Subject: Right-angle clamp for our drum racks

Hello,

We sell tubular drum racks, and our players need a clamp that fixes a cymbal arm, tom holder or plain rod at right angles to the rack tube. We expect to take 20,000 a year, several to each rack.

The rack tube is 38.1 mm in diameter. The holders run from 9.5 to 28.6 mm, and one clamp must take them all. Racks stay assembled, so the clamp has to go on and come off anywhere along a tube, and the holder must go in from the side. Drummers set up in the dark with bare hands: no tools, and nothing that can drop off and get lost.

The heaviest load is a 5 kg drum, with its weight 300 mm straight out along the holder from a level rack tube. It must not slip. Once tightened, a clamp may take up no more than 80 mm of rack tube, including the sweep of anything turned by hand. It should weigh no more than 0.6 kg.

Many players leave memory locks on their tubes and holders to find a setting again. The lock's tongue is 10 mm wide, stands 3 mm out from the tube and reaches 3 mm into the clamp. Please make room for it on both sides.

Expect sweat, spilled drinks, damp vans and years of opening and closing.

The maker is a die-casting and small metal parts shop. Its dies can have one slide at most, and castings can be drilled and tapped but not milled.

Regards,
Rack products

## Design

**What the drum asks of two grips**

A 5 kg drum weighs about 50 N. At 300 mm it twists the clamp round the level rack tube with 15 N·m, and tries to pry the holder out of its seat with the same moment. Playing adds knocks, so I aim to hold 30 N·m.

Bare hands set the clamping force. I assume 5 N·m on a cross bar and 2.5 N·m on a wing nut. With an M8 thread and a nut factor of 0.2, that gives 5 / (0.2 × 0.008) = 3.1 kN and 1.6 kN. Grease can lower the factor to 0.15, so the parts must survive 4.2 kN and 2.1 kN.

**Getting round a tube that has no free end**

The rack side is a hinged collar, half in the body and half in an arm. A screw into a tapped hole in the body would close it, but 12 mm of thread in aluminium means about ten turns each time, and a screw that comes free. A swing bolt with its eye pinned in the body needs only 3.3 turns. Its washer then clears the fork in the arm and the bolt swings aside. The arm opens 52° until its heel meets the body, leaving a mouth of about 45 mm between the lips for the 38.1 mm tube.

Hinge and bolt stand 28 mm either side of the tube's axis, so each carries the bolt force and the tube feels twice that force. With friction of 0.2, the collar holds at least 0.2 × 2 × 6.2 kN × 19 mm = 47 N·m. A wing nut here would give half of that, below my 30 N·m, so this bolt gets a T-handle with a 56 mm bar.

The bore is 38.4 mm. On the tube, the lips stay about 3.4 mm apart at the bolt, so the force goes into the tube. A 0.3 mm relief at the crown of the body's half makes the tube sit on two lands, starting about 40° either side, nearer the pins.

**One seat for rods from 9.5 to 28.6 mm**

A second round collar would need a set of loose inserts. Two facing Vs need none, but their angle matters. A 90° V must be 10.1 mm deep to touch a 28.6 mm rod on its flanks. Two of them, shut face to face, stand 20.2 mm from root to root, while a 9.5 mm rod needs 13.4 mm and would rattle. I choose shallow Vs: 130° and 4.5 mm deep in the body, 140° and 4 mm deep in the jaw. The faces then stand 1.8 mm apart on the thinnest rod and 22.5 mm on the thickest, always gripping on the flanks.

A jaw hinged directly on the body would have to tilt by some 45° over that range and would push the rod out. The jaw therefore floats on two swing bolts. The lower one carries a thumb nut, spun to suit the rod, which acts as the fulcrum. The upper one swings into an open slot and is tightened with a wing nut. With the upper bolt thrown back, the jaw tips out and down, and the rod goes in from the side.

**Fitting into 80 mm of rack**

The jaw bolts stand 41 mm apart, which leaves 2.2 mm between each shank and a 28.6 mm rod. A wing nut sweeps a radius of 19.5 mm. Two of them would use 41 + 39 = 80 mm, the whole allowance. The lower nut is set rather than tightened, so a 22 mm round one is enough, and the clamp takes 40 mm above centre and 31.5 mm below.

**Three castings that need no milling**

Body, arm and jaw are die-cast A380 aluminium, powder coated. They are more than half of the mass, and zinc is about 2.4 times as dense. In zinc the clamp would pass 0.8 kg.

The body's bore and V face opposite ways along one line, so the two die halves form both. The single slide cores the heavy middle from below, leaving about 4 mm behind the bore and two ribs. Pin holes run across the die's pull and are drilled in a jig, with 0.2 mm of play on the pins. Notches 11 mm wide and 4 mm long take the lock tongues, one at the collar's upper end and one at each end of the V. Arm and jaw need no slide; pockets and sunk panels keep their sections even.

**Bolts, pins and hand parts**

The three swing bolts are cold headed from 23MnB4 with ball ends, thread rolled and zinc plated. At 4.2 kN, an M8 stress area of 36.6 mm² sees 115 MPa. The 6 mm collar pins work harder, the hinge pin most. Half the load over a lever of roughly 5 mm is 10.5 N·m, and a section modulus of 21 mm³ turns that into about 500 MPa. That calls for bolt steel in the pins too. They are semi-tubular rivets, whose thin tails roll over without hammering the castings. Their heat treatment isn't specified yet: it must lift the yield above 500 MPa, as class 8.8 does with 640 MPa, and still let the tails roll.

Each bolt's tip is pinched to an 8.7 mm oval after its nut is on, so no nut can come off. The T-handle hub has a wider chamber behind its thread for this tip. Its far end is closed, so it is turned from free-cutting bar. The bar is headed from wire, and its knurled middle bites in the hub. The wing nut is die-cast zinc, because its shape suits a die, and the thumb nut is cold formed. All these hand parts are chromed. Only the three ISO 7092 washers, 8.4 × 15 × 1.6 mm, are bought. They sit in sunk seats and must climb before a tightened bolt can slip out.

**Putting it together**

1. Screw the greased collar bolt through its washer into the hub, pinch its tip through the hub's cross hole, then press in the bar.
2. Set this bolt and the arm in the body, push in both collar pins and roll their tails.
3. Fit washer and wing nut to the upper bolt; fit jaw, washer and thumb nut to the lower one. Pinch both tips.
4. Set both bolts in the body and rivet the jaw pins.

**Check against the brief**

- Rack tube, fitted anywhere along it: met, with a 45 mm mouth.
- Holders of 9.5 to 28.6 mm, from the side: met at both ends. With the thumb nut set for the thickest, the jaw opens to about 44 mm.
- No tools: met, as every nut is turned by hand.
- Nothing to lose: on paper the 8.7 mm tips stop the M8 nuts; open until they pass pull-off and over-turning tests.
- 5 kg at 300 mm: to be tested. On paper the collar holds at least 47 N·m. The jaw bolts pull 26 mm from the last bearing of the V, so 3.1 kN × 26 mm = 81 N·m resists prying. Pin bending belongs in the same test. The arm's bending at 4.2 kN isn't shown, and has to be worked out at its thin crown before release.
- 80 mm of rack: met, at 71.5 mm.
- 0.6 kg: met, at about 0.5 kg.
- Memory locks: met on both sides. The 11 × 4 mm notches take the 10 × 3 mm tongue, with over 3.5 mm of depth for the 3 mm it stands out.
- One slide, no milling: met.
- Sweat, damp and wear: to be tested.
- 20,000 a year: the maker's capacity is still to be worked out.

Some weak spots stay open. A holder that carries its drum off to one side twists the rod in the V, where friction holds only about 6 N·m on the thinnest rod and 19 N·m on the thickest; beyond that the player needs a memory lock. With 50 N, 6 N·m is only 120 mm to the side, so I must ask the buyer how far the holders reach. On a 9.5 mm rod the jaw bolts stick out about 20 mm past their nuts. Throwing the upper bolt back needs at least 56 mm free above its pin, and about 70 mm after a thick rod. Whether both suit a crowded rack is also a question for the buyer. The open jaw hangs loose, and only thread friction keeps the thumb nut's setting; if that creeps, the thread needs a friction patch.

design.py (build123d, millimetres) builds the pieces and their assembly, and ends with product, the parts list, where each made piece names the folder of its shop programs. Its other words: bodies: what moves as one, the first standing still; joins: how the copies of a body hold; joints: a tree, each at 0 in the pose drawn; after: joints that move first; holds_by: the pair that keeps a setting, or hand, or load; stops: copies that meet at the end of a range; order: each copy with the way it comes from, and how far; show: about six seconds of the product at work; stands: false if it is held, hung or bolted down; mounted: what a wall, door or bench holds; slack: loose by nature, but captive; carries: the load of its use; yearly: how many are made in a year; spec: the ratings, loads, sizes and flows of such a product; turn: leaves its place by turning; tolerances: datums, sizes and fits that matter, by piece.

FILE: design.py
"""Right-angle drum rack clamp: a hinged collar for the rack tube, and a V jaw for rods of 9.5 to 28.6 mm."""
from math import asin, degrees, radians, sin, tan

from build123d import *


ALUMINIUM, WIRE, BAR_STEEL = "aluminium A380", "cold-heading steel C10C", "free-cutting steel 11SMnPb30"
BOLT_STEEL = "bolt steel 23MnB4"

# Castings: each die opens along x
DRAFT, SLOT_DRAFT, CORE_DRAFT, SEAT_DRAFT = 1, 1.5, 2, 5
COVER_DRAFT = 15  # hollows in the jaw's back let go of the cover die
EDGE_R, POCKET_R, SEAM_R = 0.6, 1.2, 0.25
MARK_DEPTH = 0.4  # round ejector marks

# Collar
BORE_R = 19.2  # takes the standard 38.1 mm (1.5 inch) rack tube after coating
BORE_X, BORE_Y, COLLAR_H, LIP_GAP = -26.5, 8, 42, 4
CROWN_R, CROWN_DEPTH = 18.3, 0.3  # a relief in the body's half bore seats the tube on two lands, nearer the pins
HINGE_Y, LUG_R, SHOULDER_X = -20, 7, -22
LUG_GAP = 22  # leaves lugs thin enough to cast sound
LIP_Y, LIP_T = 43.5, 11
LIP_ROOT_X, LIP_ROOT_R, LUG_ROOT_R = -4, 11, 2
SWING_X, SWING_Y = -18, 36
LIP_MARK_D, LIP_MARK_Y, LIP_MARK_Z = 4.5, 31, 14.5

# Arm, from its hinge
ARM_H, BACK_X, BACK_R = 41, -25, 23
KNUCKLE_H, KNUCKLE_L = 21.2, 10
RELIEF_R, RELIEF_ARC, TOE_X = 8, 85, -3.5
HEEL_X, HEEL_Y, HEEL_T, HEEL_LAND = -5, -10.5, 7, 2
FORK_T, FORK_SLOT, FORK_SEAT = 11, 9, 11.5

# V block
BLOCK_T, BLOCK_L, BLOCK_H = 14, 60, 55
RAMP_TOP, RAMP_FOOT = -0.6, -3
RAMP_R = 2.5  # at the foot of the lower ramp
BLOCK_V, JAW_V, V_BLEND_R, V_ROOT_R = (130, 4.5), (140, 4), 6, 2  # each V's angle and depth
PIVOT_X, PIVOT_Z = 8.5, 20.5
PAD_Z, PAD_H, PAD_SPAN, PAD_DRAFT = 20, 12.5, 58.5, 0.6  # sunk flats under the heads of the jaw pins
KEY_W, KEY_DEPTH, KEY_R, V_KEY_X, BORE_KEY_X = 11, 4, 2, 2.5, -3.5  # notches for the tongues of memory locks
EYE_SLOT, EYE_PLAY = 11, 0.6  # at the slots' floors; at the pins, the draft leaves the eyes 0.8 of side play
LEDGE_Z = 24.7  # stops the wing bolt when it is thrown back
SILL_X, SILL_W, SILL_BASE, SILL_T = 2, 18, 34, 3  # a bridge under the jaw bolt carries the open jaw

# Jaw
ROD_MIN, ROD_MAX = 9.5, 28.6  # 3/8 inch rods to 1 1/8 inch stand tubes
JAW_L, JAW_H, JAW_T, JAW_RIDGE = 58, 56, 11, 16.5
JAW_SLOT, JAW_SEAT = 10, 9
JAW_HOLE, JAW_FLARE, ROCK_X = 10.5, 3, 6  # the jaw can rock on its bolt in this hole
SEAT_D, SEAT_R, SEAT_MOUTH = 15.2, 2, 11  # the flat of a washer's seat, its fillet in the fork and its mouth in the jaw
JAW_MARK_D, JAW_MARK_PITCH = 6, 29

# Coring, which leaves both Vs and the bore whole
CORE_PLAN = [(5, -23.5), (5, 23.5), (0, 26), (-4.5, 26), (-9.5, 31), (-16.5, 26), (-16.5, -26), (0, -26)]
CORE_W, BORE_WALL = 21, 4
BODY_CORES = [(-23.5, 17.5), (0, 12), (23.5, 14.5)]  # from below, between two ribs: y of the middle, z of the roof
# Pockets: x, y, z of the floor's middle, width, height
EAR_POCKETS = [(5.5, y, 18, 13, 12) for y in (17.5, -17.5)]  # in the flat above the V
KNUCKLE_POCKETS = [(-13, 1.5, 0, 8, 5), (0, 6.5, 0, 4, 6.5)]  # the second cuts back the thin lip of the first
ARM_POCKETS = [(x, y, z, 7, 5.5) for x, y in ((-13.5, 3.5), (-10, 54)) for z in (14, -14)]  # behind the lugs and in the fork
PANEL_DEPTH, PANEL_R, PANEL_FILLET, JAW_RIM, JAW_SPINE, JAW_BOSS_D = 7.5, 2.5, 1.5, 5.5, 10, 30  # two sunk panels in the back

# Bolts, pins and washers
BOLT_D, PITCH, TAP_DRILL = 8, 1.25, 6.8  # M8
WING_BOLT_L, JAW_BOLT_L, NECK_L = 56, 50.5, 11.5
COLLAR_BOLT_L = 40  # the lips meet before it reaches the handle's bar
POINT_D, POINT_L, CUP_D, CUP_DEPTH = 5, 1.5, 3, 0.5
STAKE_D, STAKE_L = 8.7, PITCH  # the last full turn of thread is pinched oval, which keeps the nut on its bolt
STAKE_ROOM = 9.2  # the bore in which the staked tip runs behind a nut's thread
COLLAR_EYE_D, JAW_EYE_D, EYE_W = 13, 12, 10.5
HEAD_D, HEAD_H, HEAD_RIM = 8, 1.8, 0.3
COLLAR_PIN_D, JAW_PIN_D, PIN_PLAY = 6, 5, 0.2
TAIL_WALL, TAIL_DEPTH, CLINCH_R = 0.7, 1, 1.1  # semi-tubular rivets, their hollow tails rolled over
WASHER_BORE, WASHER_D, WASHER_T = 8.4, 15, 1.6  # ISO 7092

# T-handle, wing nut and thumb nut
HUB_D, HUB_L, HUB_END_R, CHAMFER = 14.5, 32, 2, 0.5
BAR_D, BAR_L, BAR_AT, BAR_END_R = 8.5, 56, 25, 1.2
BAR_HOLE, KNURL_D, KNURL_L = 8.6, 8.7, 11  # the bar's end slips through the hub, and its knurled middle bites
HUB_THREAD, HUB_ROOM, HUB_DRILLED = 10, 23.5, 25  # the bolt is staked through the cross hole before the bar goes in
NUT_D, NUT_H, NUT_EDGE_R, FLANGE_D, FLANGE_H = 12, 20, 1, 13, 3  # the flange bridges the jaw's slot, with or without the washer
NUT_THREAD = 11
WING_SPAN, WING_H, WING_LOW, WING_GAP = 39, 25.5, 11, 15
WING_T, WING_BEAD_D, WING_BLEND_R, WING_CORNER_R, WING_EDGE_R = 4, 6, 10, 2.5, 1.5
THUMB_D, THUMB_H, THUMB_NECK, THUMB_THREAD, THUMB_DISH = 22, 10.5, 5.5, 8.5, 16  # its knurled rim stands clear of the jaw's back

SLOPE = tan(radians(DRAFT))
REACH = BORE_Y - HINGE_Y
LIP_X = BORE_X + LIP_GAP / 2
WRAP = degrees(asin((BORE_R + LUG_R) / REACH))  # beyond this angle each half bore runs out straight, tangent to the hinge
LIP_WRAP = 90 - degrees(asin(LIP_GAP / 2 / BORE_R))  # on the bolt's side it bears on the tube right up to the lip
SEAT_X, SEAT_Y = -LIP_GAP / 2 - FORK_SEAT, SWING_Y - HINGE_Y
COLLAR_HOLE, JAW_PIN_HOLE = COLLAR_PIN_D + PIN_PLAY, JAW_PIN_D + PIN_PLAY
COLLAR_PINS = [(BORE_X, HINGE_Y), (SWING_X, SWING_Y)]
JAW_PINS = [(PIVOT_X, PIVOT_Z), (PIVOT_X, -PIVOT_Z)]
COLLAR_GRIP = COLLAR_H + 2 * (SWING_X + HEAD_D / 2) * SLOPE
UP = (Align.CENTER, Align.CENTER, Align.MIN)


def both_sides(*half):
    """An outline that is symmetric about its first axis."""
    return [*half, *[(u, -v) for u, v in reversed(half) if v]]


def pocket(floor, wide, high, way=(1, 0, 0), taper=CORE_DRAFT, radius=POCKET_R, deep=BLOCK_L):
    """The room of a core, which widens from its floor the way that it is drawn out."""
    with BuildPart() as room:
        Box(high, wide, deep, align=UP)
        draft(room.faces().filter_by(Axis.Z, reverse=True), Plane.XY, -taper)
        fillet(room.edges(), radius)
    return Plane(tuple(floor), x_dir=(0, 0, 1), z_dir=way) * room.part


def pockets(table):
    return [pocket(floor, wide, high) for *floor, wide, high in table]


def washer_seat(floor, way, radius, taper):
    """The room of a sunk seat, which keeps a tightened bolt from slipping out of its slot."""
    corner = SEAT_D / 2 + radius * tan(radians(45 - taper / 2))
    with BuildPart() as room:
        Cone(corner, corner + JAW_T * tan(radians(taper)), JAW_T, align=UP)
        fillet(room.edges().sort_by(Axis.Z)[0], radius)
    return Plane(floor, z_dir=way) * room.part


def fork_seat():
    return washer_seat((SEAT_X, SEAT_Y, 0), (-1, 0, 0), SEAT_R, SEAT_DRAFT)


def jaw_seats():
    """Each seat runs out at the jaw's edge through a mouth that is narrower than the washer."""
    seat = washer_seat((JAW_SEAT, 0, PIVOT_Z), (1, 0, 0), POCKET_R, COVER_DRAFT)
    seat += pocket((JAW_SEAT, 0, JAW_H / 2), SEAT_MOUTH, SEAT_D / 2, taper=COVER_DRAFT, deep=JAW_T)
    return [seat, Rot(X=180) * seat]


def half_width(angle, depth):
    """Of a V at its mouth."""
    return depth * tan(radians(angle / 2))


def blend_v(section, face, root, half):
    """Rounds the root of a V, and blends its flanks into the face."""
    fillet(section.vertices().sort_by_distance((root, 0))[0], V_ROOT_R)
    fillet([section.vertices().sort_by_distance((face, z))[0] for z in (half, -half)], V_BLEND_R)


def body_core(y, roof):
    """A room between the bore's wall and the V's, open at the underside."""
    with BuildPart() as room:
        with BuildSketch(Plane.XY.offset(roof)):
            Polygon(CORE_PLAN)
            with Locations((0, y)):
                Rectangle(BLOCK_L, CORE_W, mode=Mode.INTERSECT)
            with Locations((BORE_X, BORE_Y)):
                Circle(BORE_R + BORE_WALL, mode=Mode.SUBTRACT)
        extrude(amount=-BLOCK_H)
        draft(room.faces().filter_by(Axis.Z, reverse=True), Plane.XY.offset(-COLLAR_H / 2), SLOT_DRAFT)
        fillet(room.edges(), POCKET_R)
    return room.part


def lip_slot():
    """The room of the collar bolt's eye, whose floor runs round the pin."""
    radius = COLLAR_EYE_D / 2 + EYE_PLAY
    with BuildPart() as room:
        with BuildSketch(Pos(SWING_X, SWING_Y) * Rot(Z=SLOT_DRAFT)):
            SlotCenterPoint((-radius, 0), (0, 0), 2 * radius)
            Rectangle(4 * radius, 2 * radius, align=(Align.CENTER, Align.MIN))
        extrude(amount=EYE_SLOT / 2, both=True)
        draft(room.faces().filter_by(Axis.Z), Plane.YZ.offset(SWING_X + radius), SLOT_DRAFT)
        fillet(room.edges(), POCKET_R)
    return room.part


def make_body(drilled=True):
    side, top, collar, eye_room = BLOCK_L / 2, BLOCK_H / 2, COLLAR_H / 2, JAW_EYE_D / 2 + EYE_PLAY
    crown, v_root, v_half = BORE_X + BORE_R + CROWN_DEPTH, BLOCK_T - BLOCK_V[1], half_width(*BLOCK_V)
    with BuildPart() as body:
        # half bore, hinge lug and lip
        with BuildSketch() as plan:
            with BuildLine():
                bore = CenterArc((BORE_X, BORE_Y), BORE_R, -WRAP, WRAP + LIP_WRAP)
                lug = CenterArc((BORE_X, HINGE_Y), LUG_R, 180 - WRAP, 90 + WRAP - DRAFT)
                cheek = PolarLine(lug @ 1, SHOULDER_X - (lug @ 1).X, -DRAFT, length_mode=LengthMode.HORIZONTAL)
                Line(bore @ 0, lug @ 0)
                Polyline(cheek @ 1, (SHOULDER_X, -side - SHOULDER_X * SLOPE), (0, -side), (BLOCK_T, -side + BLOCK_T * SLOPE),
                         (BLOCK_T, side - BLOCK_T * SLOPE), (LIP_ROOT_X, side - LIP_ROOT_X * SLOPE), (LIP_X + LIP_T, LIP_Y),
                         (LIP_X, LIP_Y - LIP_T * SLOPE), bore @ 1)
            make_face()
            fillet(plan.vertices().sort_by_distance((LIP_ROOT_X, side))[0], LIP_ROOT_R)
            with Locations((crown - CROWN_R, BORE_Y)):
                Circle(CROWN_R, mode=Mode.SUBTRACT)
        extrude(amount=BLOCK_H, both=True)
        # V block, and its ramps down to the collar
        with BuildSketch(Plane.XZ) as section:
            Polygon(both_sides((v_root, 0), (BLOCK_T, v_half), (BLOCK_T, top - (BLOCK_T - RAMP_TOP) * SLOPE),
                               (RAMP_TOP, top), (RAMP_FOOT, collar + RAMP_FOOT * SLOPE), (2 * BORE_X, collar + 2 * BORE_X * SLOPE)))
            blend_v(section, BLOCK_T, v_root, v_half)
            fillet(section.vertices().sort_by_distance((RAMP_FOOT, -collar))[0], RAMP_R)
        extrude(amount=BLOCK_L, both=True, mode=Mode.INTERSECT)
        # sill
        with BuildPart():
            with BuildSketch(Plane.YZ.offset(SILL_X)), Locations((0, -top)):
                Polygon((-SILL_W / 2, -SILL_T), (SILL_W / 2, -SILL_T), (SILL_BASE / 2, 1), (-SILL_BASE / 2, 1))
            extrude(amount=BLOCK_T - SILL_X, taper=DRAFT)
        # slots for the bolts' eyes, the V's key notches and pockets
        add([lip_slot(),
             pocket((PIVOT_X - eye_room, 0, top), EYE_SLOT, 2 * (top - PIVOT_Z + eye_room), taper=SLOT_DRAFT),
             pocket((2 * RAMP_FOOT, 0, top), FORK_SLOT, 2 * (top - LEDGE_Z), taper=SLOT_DRAFT),
             pocket((PIVOT_X - eye_room, 0, -PIVOT_Z), EYE_SLOT, 2 * eye_room, taper=SLOT_DRAFT),
             *[pocket((V_KEY_X, y, 0), 2 * KEY_DEPTH, KEY_W, radius=KEY_R) for y in (side, -side)],
             *pockets(EAR_POCKETS)], mode=Mode.SUBTRACT)
        fillet(body.edges(), EDGE_R)
        # seam along the parting
        with Locations((0, -side)):
            Cylinder(SEAM_R, BLOCK_H - 3 * EDGE_R)
        # flats for the pin heads
        add([pocket((0, y, z), BLOCK_L - PAD_SPAN, PAD_H, taper=PAD_DRAFT, radius=SEAM_R)
             for y in (side, -side) for z in (PAD_Z, -PAD_Z)], mode=Mode.SUBTRACT)
        # gap between the lugs
        with BuildPart(mode=Mode.SUBTRACT) as gap:
            with BuildSketch(), Locations((BORE_X, HINGE_Y)):
                Circle(RELIEF_R)
                with Locations((LUG_R / 2, 0)):
                    Rectangle(REACH, REACH, align=(Align.MAX, Align.CENTER))
            extrude(amount=LUG_GAP / 2, both=True)
            draft(gap.faces().filter_by(Axis.Z), Plane.YZ.offset(BORE_X), SLOT_DRAFT)
            fillet(gap.edges(), LUG_ROOT_R)
        # the bore's key notch, cores and ejector marks
        add([pocket((BORE_KEY_X, BORE_Y, collar), KEY_W, 2 * KEY_DEPTH, (-1, 0, 0)), *[body_core(*core) for core in BODY_CORES]],
            mode=Mode.SUBTRACT)
        with BuildSketch(Plane.YZ.offset(LIP_X)), Locations((LIP_MARK_Y, LIP_MARK_Z), (LIP_MARK_Y, -LIP_MARK_Z)):
            Circle(LIP_MARK_D / 2)
        extrude(amount=MARK_DEPTH, mode=Mode.SUBTRACT)
        if drilled:
            with Locations(COLLAR_PINS):
                Hole(COLLAR_HOLE / 2)
            with Locations(Plane.XZ), Locations(JAW_PINS):
                Hole(JAW_PIN_HOLE / 2)
    return body.part


def make_arm(drilled=True):
    lip, tip = -LIP_GAP / 2, LIP_Y - HINGE_Y
    with BuildPart() as arm:
        with BuildSketch():
            with BuildLine():
                bore = CenterArc((0, REACH), BORE_R, 180 - LIP_WRAP, LIP_WRAP + WRAP)
                relief = CenterArc((0, 0), RELIEF_R, 90 + degrees(asin(-TOE_X / RELIEF_R)), RELIEF_ARC)
                back = FilletPolyline((HEEL_X - HEEL_T, HEEL_Y - HEEL_T * SLOPE), (BACK_X, REACH), (lip - FORK_T, tip), radius=BACK_R)
                toe = PolarLine(bore @ 1, TOE_X - (bore @ 1).X, WRAP - 90, length_mode=LengthMode.HORIZONTAL)
                Line(toe @ 1, relief @ 0)
                Polyline(relief @ 1, (HEEL_X, HEEL_Y + HEEL_LAND), (HEEL_X, HEEL_Y), back @ 0)
                Polyline(back @ 1, (lip, tip - FORK_T * SLOPE), bore @ 0)
            make_face()
        extrude(amount=ARM_H / 2, both=True)
        draft(arm.faces().filter_by(Axis.Z), Plane.YZ, DRAFT)
        fillet(arm.edges(), EDGE_R)
        with BuildPart() as knuckle:
            with BuildSketch():
                with BuildLine():
                    nose = CenterArc((0, 0), LUG_R, CORE_DRAFT - 90, 90 - CORE_DRAFT + WRAP)
                    Polyline(nose @ 1, nose @ 1 + (nose % 1) * KNUCKLE_L, nose @ 0 - (nose % 0) * KNUCKLE_L, nose @ 0)
                make_face()
            extrude(amount=KNUCKLE_H / 2, both=True)
            draft(knuckle.faces().filter_by(Axis.Z), Plane.YZ, SLOT_DRAFT)
            fillet(knuckle.edges().group_by(Axis.X)[-1], LUG_ROOT_R)
        # fork for the collar bolt
        with BuildSketch(Plane.YZ), Locations((tip, 0)):
            SlotCenterToCenter(2 * (tip - SEAT_Y), FORK_SLOT - 2 * SEAT_X * tan(radians(SLOT_DRAFT)))
        extrude(amount=BACK_X, taper=SLOT_DRAFT, mode=Mode.SUBTRACT)
        add([fork_seat(), *pockets(KNUCKLE_POCKETS + ARM_POCKETS)], mode=Mode.SUBTRACT)
        if drilled:
            Hole(COLLAR_HOLE / 2)
    return arm.part


def jaw_panel():
    """A sunk panel of the jaw's back, between rim, spine and washer bosses."""
    base = Plane.YZ.offset(JAW_T - PANEL_DEPTH)
    with BuildPart() as room:
        with BuildSketch(base) as outline:
            with Locations((JAW_SPINE / 2, 0)):
                Rectangle((JAW_L - JAW_SPINE) / 2 - JAW_RIM, JAW_H - 2 * JAW_RIM, align=(Align.MIN, Align.CENTER))
            with Locations((0, PIVOT_Z), (0, -PIVOT_Z)):
                Circle(JAW_BOSS_D / 2, mode=Mode.SUBTRACT)
            fillet(outline.vertices(), PANEL_R)
        extrude(amount=JAW_RIDGE)
        draft(room.faces().filter_by(Axis.X, reverse=True), base, -COVER_DRAFT)
        with BuildSketch(Plane.XZ) as floor:
            Polygon(both_sides((JAW_RIDGE - PANEL_DEPTH, 0), (JAW_T - PANEL_DEPTH, JAW_H / 2), (0, JAW_H / 2)))
            fillet(floor.vertices().sort_by(Axis.X)[-1], V_BLEND_R)
        extrude(amount=JAW_L, both=True, mode=Mode.SUBTRACT)
        fillet(room.edges(Select.NEW), PANEL_FILLET)
    return room.part


def make_jaw():
    panel = jaw_panel()
    with BuildPart() as jaw:
        with BuildSketch(Plane.XZ) as section:
            Polygon(both_sides((JAW_RIDGE, 0), (JAW_T, JAW_H / 2), (0, JAW_H / 2 - JAW_T * SLOPE), (0, half_width(*JAW_V)), (JAW_V[1], 0)))
            blend_v(section, 0, JAW_V[1], half_width(*JAW_V))
        extrude(amount=JAW_L / 2, both=True)
        draft(jaw.faces().filter_by(Axis.Y), Plane.YZ.offset(JAW_T), -DRAFT)
        # open slot for the wing bolt, hole for the jaw bolt
        with BuildSketch(Plane.YZ):
            with Locations((0, JAW_H / 2)):
                SlotCenterToCenter(JAW_H - 2 * PIVOT_Z, JAW_SLOT, rotation=90)
            with Locations((0, -PIVOT_Z)):
                Circle(JAW_HOLE / 2)
        extrude(amount=JAW_RIDGE, taper=JAW_FLARE, mode=Mode.SUBTRACT)
        add([panel, Rot(X=180) * panel], mode=Mode.SUBTRACT)
        fillet(jaw.edges(), EDGE_R)
        add(jaw_seats(), mode=Mode.SUBTRACT)
        with BuildSketch(Plane.YZ), GridLocations(JAW_MARK_PITCH, 2 * PIVOT_Z, 2, 2):
            Circle(JAW_MARK_D / 2)
        extrude(amount=MARK_DEPTH, mode=Mode.SUBTRACT)
    return jaw.part


def make_wing_nut(tapped=True):
    root, tip = NUT_D / 4, WING_SPAN / 2
    with BuildPart() as nut:
        with BuildSketch(Plane.YZ) as wing:
            Polygon((root, FLANGE_H), (tip + 1, WING_LOW), (tip + 1, WING_H), (WING_GAP / 2, WING_H))
            fillet(wing.vertices().sort_by_distance((0, WING_H))[0], WING_CORNER_R)
        extrude(amount=WING_BEAD_D, both=True)
        # a round bead along the tip leaves hollow flanks for the fingers
        with BuildSketch() as plan:
            Rectangle(WING_T, WING_SPAN - WING_BEAD_D)
            with Locations((0, tip - WING_BEAD_D / 2)):
                Circle(WING_BEAD_D / 2)
            fillet(plan.edges().filter_by(Axis.Y).vertices().group_by(Axis.Y)[-1], WING_BLEND_R)
        extrude(amount=2 * WING_H, mode=Mode.INTERSECT)
        fillet(nut.edges().filter_by(Axis.X, reverse=True), WING_EDGE_R)
        mirror(about=Plane.XZ)
        with BuildSketch(Plane.XZ) as hub:
            Polygon((0, 0), (FLANGE_D / 2, 0), (FLANGE_D / 2, FLANGE_H), (NUT_D / 2, FLANGE_H + CHAMFER),
                    (NUT_D / 2, NUT_H - CHAMFER), (0, NUT_H))
            fillet(hub.vertices().sort_by(Axis.Y)[-2], NUT_EDGE_R)
        revolve(axis=Axis.Z)
        with Locations((0, 0, NUT_THREAD)):
            Cone(STAKE_ROOM / 2, STAKE_ROOM / 2 + NUT_H * SLOPE, NUT_H, align=UP, mode=Mode.SUBTRACT)
        if tapped:
            with Locations(Rot(X=180)):
                CounterSinkHole(BOLT_D / 2, BOLT_D / 2 + CHAMFER, counter_sink_angle=90)
    return nut.part


def make_thumb_nut():
    """Spun by hand to the rod's size, it is the jaw's fulcrum."""
    with BuildPart() as nut:
        Cylinder(FLANGE_D / 2, THUMB_NECK, align=UP)
        with Locations((0, 0, THUMB_NECK)):
            Cylinder(THUMB_D / 2, THUMB_H - THUMB_NECK, align=UP)
        with Locations((0, 0, THUMB_H)):
            Hole(THUMB_DISH / 2, THUMB_H - THUMB_THREAD)
        chamfer(nut.edges().filter_by(GeomType.CIRCLE), CHAMFER)
        with Locations(Rot(X=180)):
            CounterSinkHole(BOLT_D / 2, BOLT_D / 2 + CHAMFER, counter_sink_angle=90)
    return nut.part


def make_handle_hub():
    with BuildPart() as hub:
        Cylinder(HUB_D / 2, HUB_L, align=UP)
        fillet(hub.edges().sort_by(Axis.Z)[-1], HUB_END_R)
        chamfer(hub.edges().sort_by(Axis.Z)[0], CHAMFER)
        with Locations(Rot(X=180)):
            Hole(TAP_DRILL / 2, HUB_DRILLED)
            CounterSinkHole(BOLT_D / 2, BOLT_D / 2 + CHAMFER, HUB_THREAD, 90)
        with Locations((0, 0, HUB_THREAD)):
            Cylinder(STAKE_ROOM / 2, HUB_ROOM - HUB_THREAD, align=UP, mode=Mode.SUBTRACT)
        with Locations(Pos(Z=BAR_AT) * Rot(Y=90)):
            Hole(BAR_HOLE / 2)
    return hub.part


def make_handle_bar():
    with BuildPart() as bar:
        Cylinder(BAR_D / 2, BAR_L)
        fillet(bar.edges().filter_by(GeomType.CIRCLE), BAR_END_R)
        Cylinder(KNURL_D / 2, KNURL_L)
    return bar.part


def swing_bolt(length, eye, hole, staked=True):
    """An eye bolt along z, whose pin lies along y, with its tip staked or still round."""
    with BuildPart() as bolt:
        with BuildSketch(Plane.XZ):
            Polygon((0, 0), (BOLT_D / 2, 0), (BOLT_D / 2, length - POINT_L), (POINT_D / 2, length),
                    (CUP_D / 2, length), (0, length - CUP_DEPTH))
        revolve(axis=Axis.Z)
        Sphere(eye / 2)
        Box(2 * eye, EYE_W, 3 * length, mode=Mode.INTERSECT)
        with Locations(Plane.XZ):
            Hole(hole / 2)
        if staked:
            with BuildSketch(Plane.XY.offset(length - POINT_L)):
                Ellipse(STAKE_D / 2, BOLT_D - STAKE_D / 2, rotation=90)
            extrude(amount=-STAKE_L)
    return bolt.part


def make_collar_bolt():
    return swing_bolt(COLLAR_BOLT_L, COLLAR_EYE_D, COLLAR_HOLE)


def make_wing_bolt():
    return swing_bolt(WING_BOLT_L, JAW_EYE_D, JAW_PIN_HOLE)


def make_jaw_bolt():
    return swing_bolt(JAW_BOLT_L, JAW_EYE_D, JAW_PIN_HOLE)

def rivet(d, grip, tail=0):
    """A semi-tubular rivet whose domed head stands on z = 0: rolled over, or with so much straight tail."""
    hollow, floor = d / 2 - TAIL_WALL, TAIL_DEPTH - grip
    with BuildPart() as pin:
        with BuildSketch(Plane.XZ):
            with BuildLine():
                inside = Polyline((0, HEAD_H), (0, floor + hollow / 2), (hollow, floor), (hollow, -grip - tail))
                outside = Polyline((d / 2, -grip), (d / 2, 0), (HEAD_D / 2, 0), (HEAD_D / 2, HEAD_RIM))
                TangentArc(inside @ 0, outside @ 1, tangent=(1, 0))
                if tail:
                    Polyline(inside @ 1, (d / 2, -grip - tail), outside @ 0)
                else:
                    clinch = CenterArc((hollow + CLINCH_R, -grip), CLINCH_R, 180, 180)
                    Line(clinch @ 1, outside @ 0)
            make_face()
        revolve(axis=Axis.Z)
    return pin.part


def make_collar_pin():
    return rivet(COLLAR_PIN_D, COLLAR_GRIP)


def make_jaw_pin():
    return rivet(JAW_PIN_D, PAD_SPAN)


def make_washer():
    with BuildPart() as washer:
        Cylinder(WASHER_D / 2, WASHER_T, align=UP)
        Hole(WASHER_BORE / 2)
    return washer.part


ARM_OPEN, WING_BOLT_OUT, JAW_BOLT_OUT, WING_TURN = 28.5, 119, 6, -7
COLLAR_BOLT_OUT = 12
JAW_ROCK, ROCK_AXIS = 8, (-1, 1, 0)
HANDLE_AT, WING_NUT_AT, WING_WASHER_AT, JAW_AT = 24, 29.5, 10.5, 20
THUMB_AT = 26.5

BODY = Pos(Z=35.3)
HINGE = BODY * Pos(BORE_X, HINGE_Y)
COLLAR_BOLT = BODY * Pos(SWING_X, SWING_Y) * Rot(Z=-COLLAR_BOLT_OUT) * Rot(Y=-90) * Rot(Z=90)
WING_BOLT = BODY * Pos(PIVOT_X, 0, PIVOT_Z) * Rot(Y=90 - WING_BOLT_OUT)
JAW_BOLT = BODY * Pos(PIVOT_X, 0, -PIVOT_Z) * Rot(Y=90 + JAW_BOLT_OUT)
JAW_EYE = JAW_BOLT * Location((0, 0, JAW_AT), ROCK_AXIS, JAW_ROCK)

if __name__ == "__main__":
    collar_pin, jaw_pin, washer = make_collar_pin(), make_jaw_pin(), make_washer()
    assembly = Compound(children=[
        BODY * make_body(),  # Body-1
        HINGE * Rot(Z=ARM_OPEN) * make_arm(),  # Arm-1
        *[BODY * Pos(x, y, COLLAR_GRIP / 2) * collar_pin for x, y in COLLAR_PINS],  # Collar pin
        *[BODY * Pos(x, -PAD_SPAN / 2, z) * Rot(X=90) * jaw_pin for x, z in JAW_PINS],  # Jaw pin
        COLLAR_BOLT * make_collar_bolt(),  # Collar bolt-1
        COLLAR_BOLT * Pos(Z=HANDLE_AT - WASHER_T) * washer,  # Washer-1
        COLLAR_BOLT * Pos(Z=HANDLE_AT) * make_handle_hub(),  # Handle hub-1
        COLLAR_BOLT * Pos(Z=HANDLE_AT + BAR_AT) * Rot(Y=90) * make_handle_bar(),  # Handle bar-1
        WING_BOLT * make_wing_bolt(),  # Wing bolt-1
        WING_BOLT * Pos(Z=WING_WASHER_AT) * washer,  # Washer-2
        WING_BOLT * Pos(Z=WING_NUT_AT) * Rot(Z=WING_TURN) * make_wing_nut(),  # Wing nut-1
        JAW_BOLT * make_jaw_bolt(),  # Jaw bolt-1
        JAW_EYE * Rot(Y=-90) * Pos(-ROCK_X, 0, PIVOT_Z) * make_jaw(),  # Jaw-1
        JAW_BOLT * Pos(Z=THUMB_AT - WASHER_T) * washer,  # Washer-3
        JAW_BOLT * Pos(Z=THUMB_AT) * make_thumb_nut(),  # Thumb nut-1
    ])


def made(folder, material, finish, **more):
    return {"folder": folder, "material": material, "finish": finish, **more}


def m8(male, start, end):
    return [{"male": male, "d": BOLT_D, "pitch": PITCH, "from": [0, 0, start], "to": [0, 0, end]}]


def along(bolt):
    return {"at": bolt.position, "axis": bolt.z_axis.direction}


def screwed(mm):
    """The degrees that move a nut so far out along its bolt."""
    return 360 * mm / PITCH


def backed_off(length, thread, at):
    """The degrees by which a nut is undone until its thread meets the staked tip."""
    return screwed(length - POINT_L - STAKE_L - thread - at)


def stacked(bolt, nut, *copies):
    """The steps that lay these copies on a nut, the last being the bolt that goes through them all."""
    return [{"put": [nut]}, *[{"put": [copy], "from": -bolt.z_axis.direction, "travel": 50} for copy in copies]]


def band(at, size, **more):
    return {"at": at, "size": size, **more}


def closing(turn):
    """Where the arm, its bolt and the T-handle stand when the collar is drawn so many degrees past round."""
    travel = SWING_X - BORE_X - SEAT_X - SEAT_Y * sin(radians(turn)) + WASHER_T - HANDLE_AT
    return {"arm": -ARM_OPEN - turn, "collar bolt": turn - COLLAR_BOLT_OUT, "collar washer": travel, "handle": screwed(travel)}


def gripping(rod):
    """Where the jaw, its bolts and their nuts stand when the two Vs grip this rod."""
    face = BLOCK_T - PIVOT_X + sum(rod / 2 / sin(radians(angle / 2)) - depth for angle, depth in (BLOCK_V, JAW_V))
    nut = face + JAW_SEAT + WASHER_T
    return {**JAW_SQUARE, "jaw.slide": face + ROCK_X - JAW_AT, "jaw washer": nut - THUMB_AT, "thumb nut": screwed(nut - THUMB_AT),
            "wing bolt": WING_BOLT_OUT, "wing washer": face + JAW_SEAT - WING_WASHER_AT, "wing nut": screwed(nut - WING_NUT_AT)}


def others(joint, pose):
    return {name: value for name, value in pose.items() if name != joint}


ARM_STOP = 24  # the heel meets the body's shoulder
SILL_STOP = 26 - JAW_BOLT_OUT  # the jaw bolt lies on the sill
HANDLE_STOP = backed_off(COLLAR_BOLT_L, HUB_THREAD, HANDLE_AT)
WING_STOP = backed_off(WING_BOLT_L, NUT_THREAD, WING_NUT_AT)
THUMB_STOP = backed_off(JAW_BOLT_L, THUMB_THREAD, THUMB_AT)
WASHER_LIFT = WING_NUT_AT - WASHER_T - WING_WASHER_AT
JAW_SQUARE = {"jaw bolt": -JAW_BOLT_OUT, "jaw.turn": -JAW_ROCK}
UNDONE = {"handle": 2.5 * 360, "collar washer": 2.5 * PITCH}  # the washer then swings clear of the fork
ON_TUBE, LIPS_MEET = closing(0.6), closing(3.6)
THIN, THICK = gripping(ROD_MIN - 1), gripping(ROD_MAX + 0.5)  # the jaw goes a little past each end of its capacity
BORE_BAND = [-0.2, 0]  # 0.1 to 0.3 over the rack tube
ON_LAND = list(Vector(BORE_X, BORE_Y) + Vector(BORE_R, 0).rotate(Axis.Z, 60))
BLACK = "black paint"

product = {
    "name": "Drum rack clamp",
    "yearly": 20000,
    "pieces": {
        "Body": made("body", ALUMINIUM, BLACK),
        "Arm": made("arm", ALUMINIUM, BLACK),
        "Jaw": made("jaw", ALUMINIUM, BLACK),
        "Collar pin": made("collar_pin", BOLT_STEEL, "nickel", set=True),
        "Jaw pin": made("jaw_pin", BOLT_STEEL, "nickel", set=True),
        "Collar bolt": made("collar_bolt", BOLT_STEEL, "zinc steel", set=True, threads=m8(True, NECK_L, COLLAR_BOLT_L)),
        "Wing bolt": made("wing_bolt", BOLT_STEEL, "zinc steel", set=True, threads=m8(True, NECK_L, WING_BOLT_L)),
        "Jaw bolt": made("jaw_bolt", BOLT_STEEL, "zinc steel", set=True, threads=m8(True, NECK_L, JAW_BOLT_L)),
        "Handle hub": made("handle_hub", BAR_STEEL, "chrome", threads=m8(False, 0, HUB_THREAD)),
        "Handle bar": made("handle_bar", WIRE, "chrome"),
        "Wing nut": made("wing_nut", "zinc", "chrome", threads=m8(False, 0, NUT_THREAD)),
        "Thumb nut": made("thumb_nut", WIRE, "chrome", threads=m8(False, 0, THUMB_THREAD)),
        "Washer": {"bought": "washer ISO 7092 8.4 x 15 x 1.6", "material": "mild steel S235", "finish": "nickel", "grams": 1.5},
    },
    "bodies": {
        "frame": ["Body-1"], "arm": ["Arm-1"],
        "collar bolt": ["Collar bolt-1"], "collar washer": ["Washer-1"], "handle": ["Handle hub-1", "Handle bar-1"],
        "wing bolt": ["Wing bolt-1"], "wing washer": ["Washer-2"], "wing nut": ["Wing nut-1"],
        "jaw bolt": ["Jaw bolt-1"], "jaw": ["Jaw-1"], "jaw washer": ["Washer-3"], "thumb nut": ["Thumb nut-1"],
    },
    "joins": [*[[f"{pin}-{n}", "Body-1", "stake"] for pin in ("Collar pin", "Jaw pin") for n in (1, 2)],
              ["Handle bar-1", "Handle hub-1", "press"]],
    # Shut on its tubes, they are held by the washers in the sunk seats and by the self-locking M8 threads
    "joints": [
        {"name": "arm", "type": "hinge", "on": "frame", "moves": "arm", "at": HINGE.position, "axis": [0, 0, 1],
         "range": [LIPS_MEET["arm"], ARM_STOP], "after": {"collar bolt": 60}, "holds_by": "hand"},
        {"name": "collar bolt", "type": "hinge", "on": "frame", "moves": "collar bolt", "at": COLLAR_BOLT.position, "axis": [0, 0, -1],
         "range": [-COLLAR_BOLT_OUT - 1, 136], "after": {**UNDONE, "arm": ON_TUBE["arm"]}, "holds_by": "hand"},
        {"name": "collar washer", "type": "slide", "on": "collar bolt", "moves": "collar washer", **along(COLLAR_BOLT),
         "range": [-14, UNDONE["collar washer"]], "after": others("collar washer", UNDONE), "slack": True},
        {"name": "handle", "type": "screw", "on": "collar bolt", "moves": "handle", **along(COLLAR_BOLT), "pitch": PITCH,
         "range": [LIPS_MEET["handle"], HANDLE_STOP], "after": others("handle", LIPS_MEET)},
        {"name": "wing bolt", "type": "hinge", "on": "frame", "moves": "wing bolt", "at": WING_BOLT.position, "axis": [0, 1, 0],
         "range": [0, WING_BOLT_OUT + 1], "after": {**JAW_SQUARE, "wing washer": WASHER_LIFT}, "holds_by": "hand"},
        {"name": "wing washer", "type": "slide", "on": "wing bolt", "moves": "wing washer", **along(WING_BOLT),
         "range": [0, WASHER_LIFT], "slack": True},
        {"name": "wing nut", "type": "screw", "on": "wing bolt", "moves": "wing nut", **along(WING_BOLT), "pitch": PITCH,
         "range": [THIN["wing nut"], WING_STOP], "after": others("wing nut", THIN)},
        {"name": "jaw bolt", "type": "hinge", "on": "frame", "moves": "jaw bolt", "at": JAW_BOLT.position, "axis": [0, 1, 0],
         "range": [-18.5, SILL_STOP], "holds_by": "posed"},
        {"name": "jaw", "type": "turn-slide", "on": "jaw bolt", "moves": "jaw", "at": JAW_EYE.position,
         "axis": JAW_BOLT.z_axis.direction, "about": Vector(ROCK_AXIS).rotate(Axis.Y, 90 + JAW_BOLT_OUT),
         "range": {"slide": [THIN["jaw.slide"], THICK["jaw.slide"]], "turn": [-2 * JAW_ROCK - 1, 1]},
         "after": {**JAW_SQUARE, "jaw washer": THICK["jaw washer"], "thumb nut": THICK["thumb nut"]}},
        {"name": "jaw washer", "type": "slide", "on": "jaw bolt", "moves": "jaw washer", **along(JAW_BOLT),
         "range": [THIN["jaw washer"], THICK["jaw washer"]], "slack": True,
         "after": {**JAW_SQUARE, "jaw.slide": THIN["jaw.slide"], "thumb nut": THICK["thumb nut"]}},
        {"name": "thumb nut", "type": "screw", "on": "jaw bolt", "moves": "thumb nut", **along(JAW_BOLT), "pitch": PITCH,
         "range": [THIN["thumb nut"], THUMB_STOP], "after": others("thumb nut", THIN)},
    ],
    "stops": [{"joint": "arm", "at": ARM_STOP, "between": ["Arm-1", "Body-1"]},
              {"joint": "arm", "at": LIPS_MEET["arm"], "between": ["Arm-1", "Body-1"]},
              {"joint": "wing bolt", "at": 0, "between": ["Wing bolt-1", "Body-1"]},
              {"joint": "jaw bolt", "at": SILL_STOP, "between": ["Jaw bolt-1", "Body-1"]},
              {"joint": "handle", "at": HANDLE_STOP, "between": ["Handle hub-1", "Collar bolt-1"]},
              {"joint": "wing nut", "at": WING_STOP, "between": ["Wing nut-1", "Wing bolt-1"]},
              {"joint": "thumb nut", "at": THUMB_STOP, "between": ["Thumb nut-1", "Jaw bolt-1"]}],
    # Each bolt is greased, gets its washer and nut, and is staked before it is pinned; each pin is rolled over as it is put in.
    "order": [
        {"put": ["Body-1"]},
        {"group": "collar screw", "steps": [*stacked(COLLAR_BOLT, "Handle hub-1", "Washer-1", "Collar bolt-1"),
                                            {"put": ["Handle bar-1"], "from": COLLAR_BOLT.x_axis.direction, "travel": 40}]},
        {"put": ["@collar screw"], "from": COLLAR_BOLT.z_axis.direction, "travel": 20},
        {"put": ["Arm-1"], "from": [-1, -0.5, 0], "travel": 25},
        {"put": ["Collar pin-1", "Collar pin-2"], "from": [0, 0, 1], "travel": 50},
        {"group": "wing screw", "steps": stacked(WING_BOLT, "Wing nut-1", "Washer-2", "Wing bolt-1")},
        {"put": ["@wing screw"], "from": [0, 0, 1], "travel": 20},
        {"group": "jaw screw", "steps": stacked(JAW_BOLT, "Thumb nut-1", "Washer-3", "Jaw-1", "Jaw bolt-1")},
        {"put": ["@jaw screw"], "from": [1, 0, 0], "travel": 25},
        {"put": ["Jaw pin-1", "Jaw pin-2"], "from": [0, -1, 0], "travel": 70},
    ],
    "show": [
        {"move": {"collar bolt": 60, "jaw bolt": SILL_STOP}, "seconds": 0.6},
        {"move": {"arm": 20, "wing washer": WASHER_LIFT, **UNDONE}, "seconds": 0.8},
        {"move": {"arm": -ARM_OPEN, **JAW_SQUARE}, "seconds": 1},
        {"move": {"collar bolt": -COLLAR_BOLT_OUT, "wing bolt": WING_BOLT_OUT}, "seconds": 1},
        {"move": {**closing(0), **gripping(17)}, "seconds": 1.5},
        {"move": {**ON_TUBE, **gripping(12.7)}, "seconds": 1.5},
    ],
    # Friction holds a twist of 56 N m on the rack tube, and 6 to 19 N m about the rod in the V; more needs a memory lock.
    "carries": [{"on": ["Body-1"], "newtons": 50}],  # a 5 kg drum, whose 300 mm holder also twists the collar with 15 N m
    "spec": {
        "work": [{"drive": "handle", "by": "hand", "out": "handle", "newtons": 1800},
                 {"drive": "wing nut", "by": "hand", "out": "wing nut", "newtons": 900}],
        "loads": [{"joint": "handle", "newton_metres": 5}, {"joint": "wing nut", "newton_metres": 2.5},
                  {"on": "Collar bolt-1", "newtons": 4200, "way": COLLAR_BOLT.z_axis.direction},
                  {"on": "Wing bolt-1", "newtons": 2100, "way": WING_BOLT.z_axis.direction},
                  {"on": "Jaw bolt-1", "newtons": 2100, "way": JAW_BOLT.z_axis.direction}],
        "grams": 500,
    },
    # Sizes hold after coating
    "tolerances": {
        "Body": {"datums": [ON_LAND, [BLOCK_T, BLOCK_L / 4, -PIVOT_Z], [BLOCK_T / 4, -PAD_SPAN / 2, PAD_Z]],
                 "features": [band(ON_LAND, BORE_BAND),
                              *[band([x, y, COLLAR_H / 3], "H11", position=0.2) for x, y in COLLAR_PINS],
                              *[band([x, EYE_SLOT / 2 + 2, z], "H11", position=0.2) for x, z in JAW_PINS]]},
        "Arm": {"datums": [[-BORE_R, REACH, 0], [-LIP_GAP / 2, SEAT_Y, FORK_SLOT], [0, -HEAD_D / 2, KNUCKLE_H / 2]],
                "features": [band([-BORE_R, REACH, 0], BORE_BAND), band([0, 0, KNUCKLE_H / 3], "H11", position=0.2)]},
        "Collar pin": {"features": [band([COLLAR_PIN_D / 2, 0, -COLLAR_GRIP / 2], "js11")]},
        "Jaw pin": {"features": [band([JAW_PIN_D / 2, 0, -PAD_SPAN / 2], "js11")]},
        "Collar bolt": {"features": [band([COLLAR_HOLE / 2, 0, 0], "H12")]},
        **{bolt: {"features": [band([JAW_PIN_HOLE / 2, 0, 0], "H12")]} for bolt in ("Wing bolt", "Jaw bolt")},
        **{nut: {"datums": [[FLANGE_D / 2 - 1, 0, 0]]} for nut in ("Wing nut", "Thumb nut")},
        "Handle hub": {"datums": [[HUB_D / 2 - 1, 0, 0]], "features": [band([0, BAR_HOLE / 2, BAR_AT], [-0.025, 0.01])]},
        "Handle bar": {"features": [band([KNURL_D / 2, 0, 0], [0, 0.05]),
                                    *[band([BAR_D / 2, 0, s * BAR_L / 4], "js10") for s in (1, -1)]]},
    },
    "stands": False,
    "mounted": ["Body-1"],
}
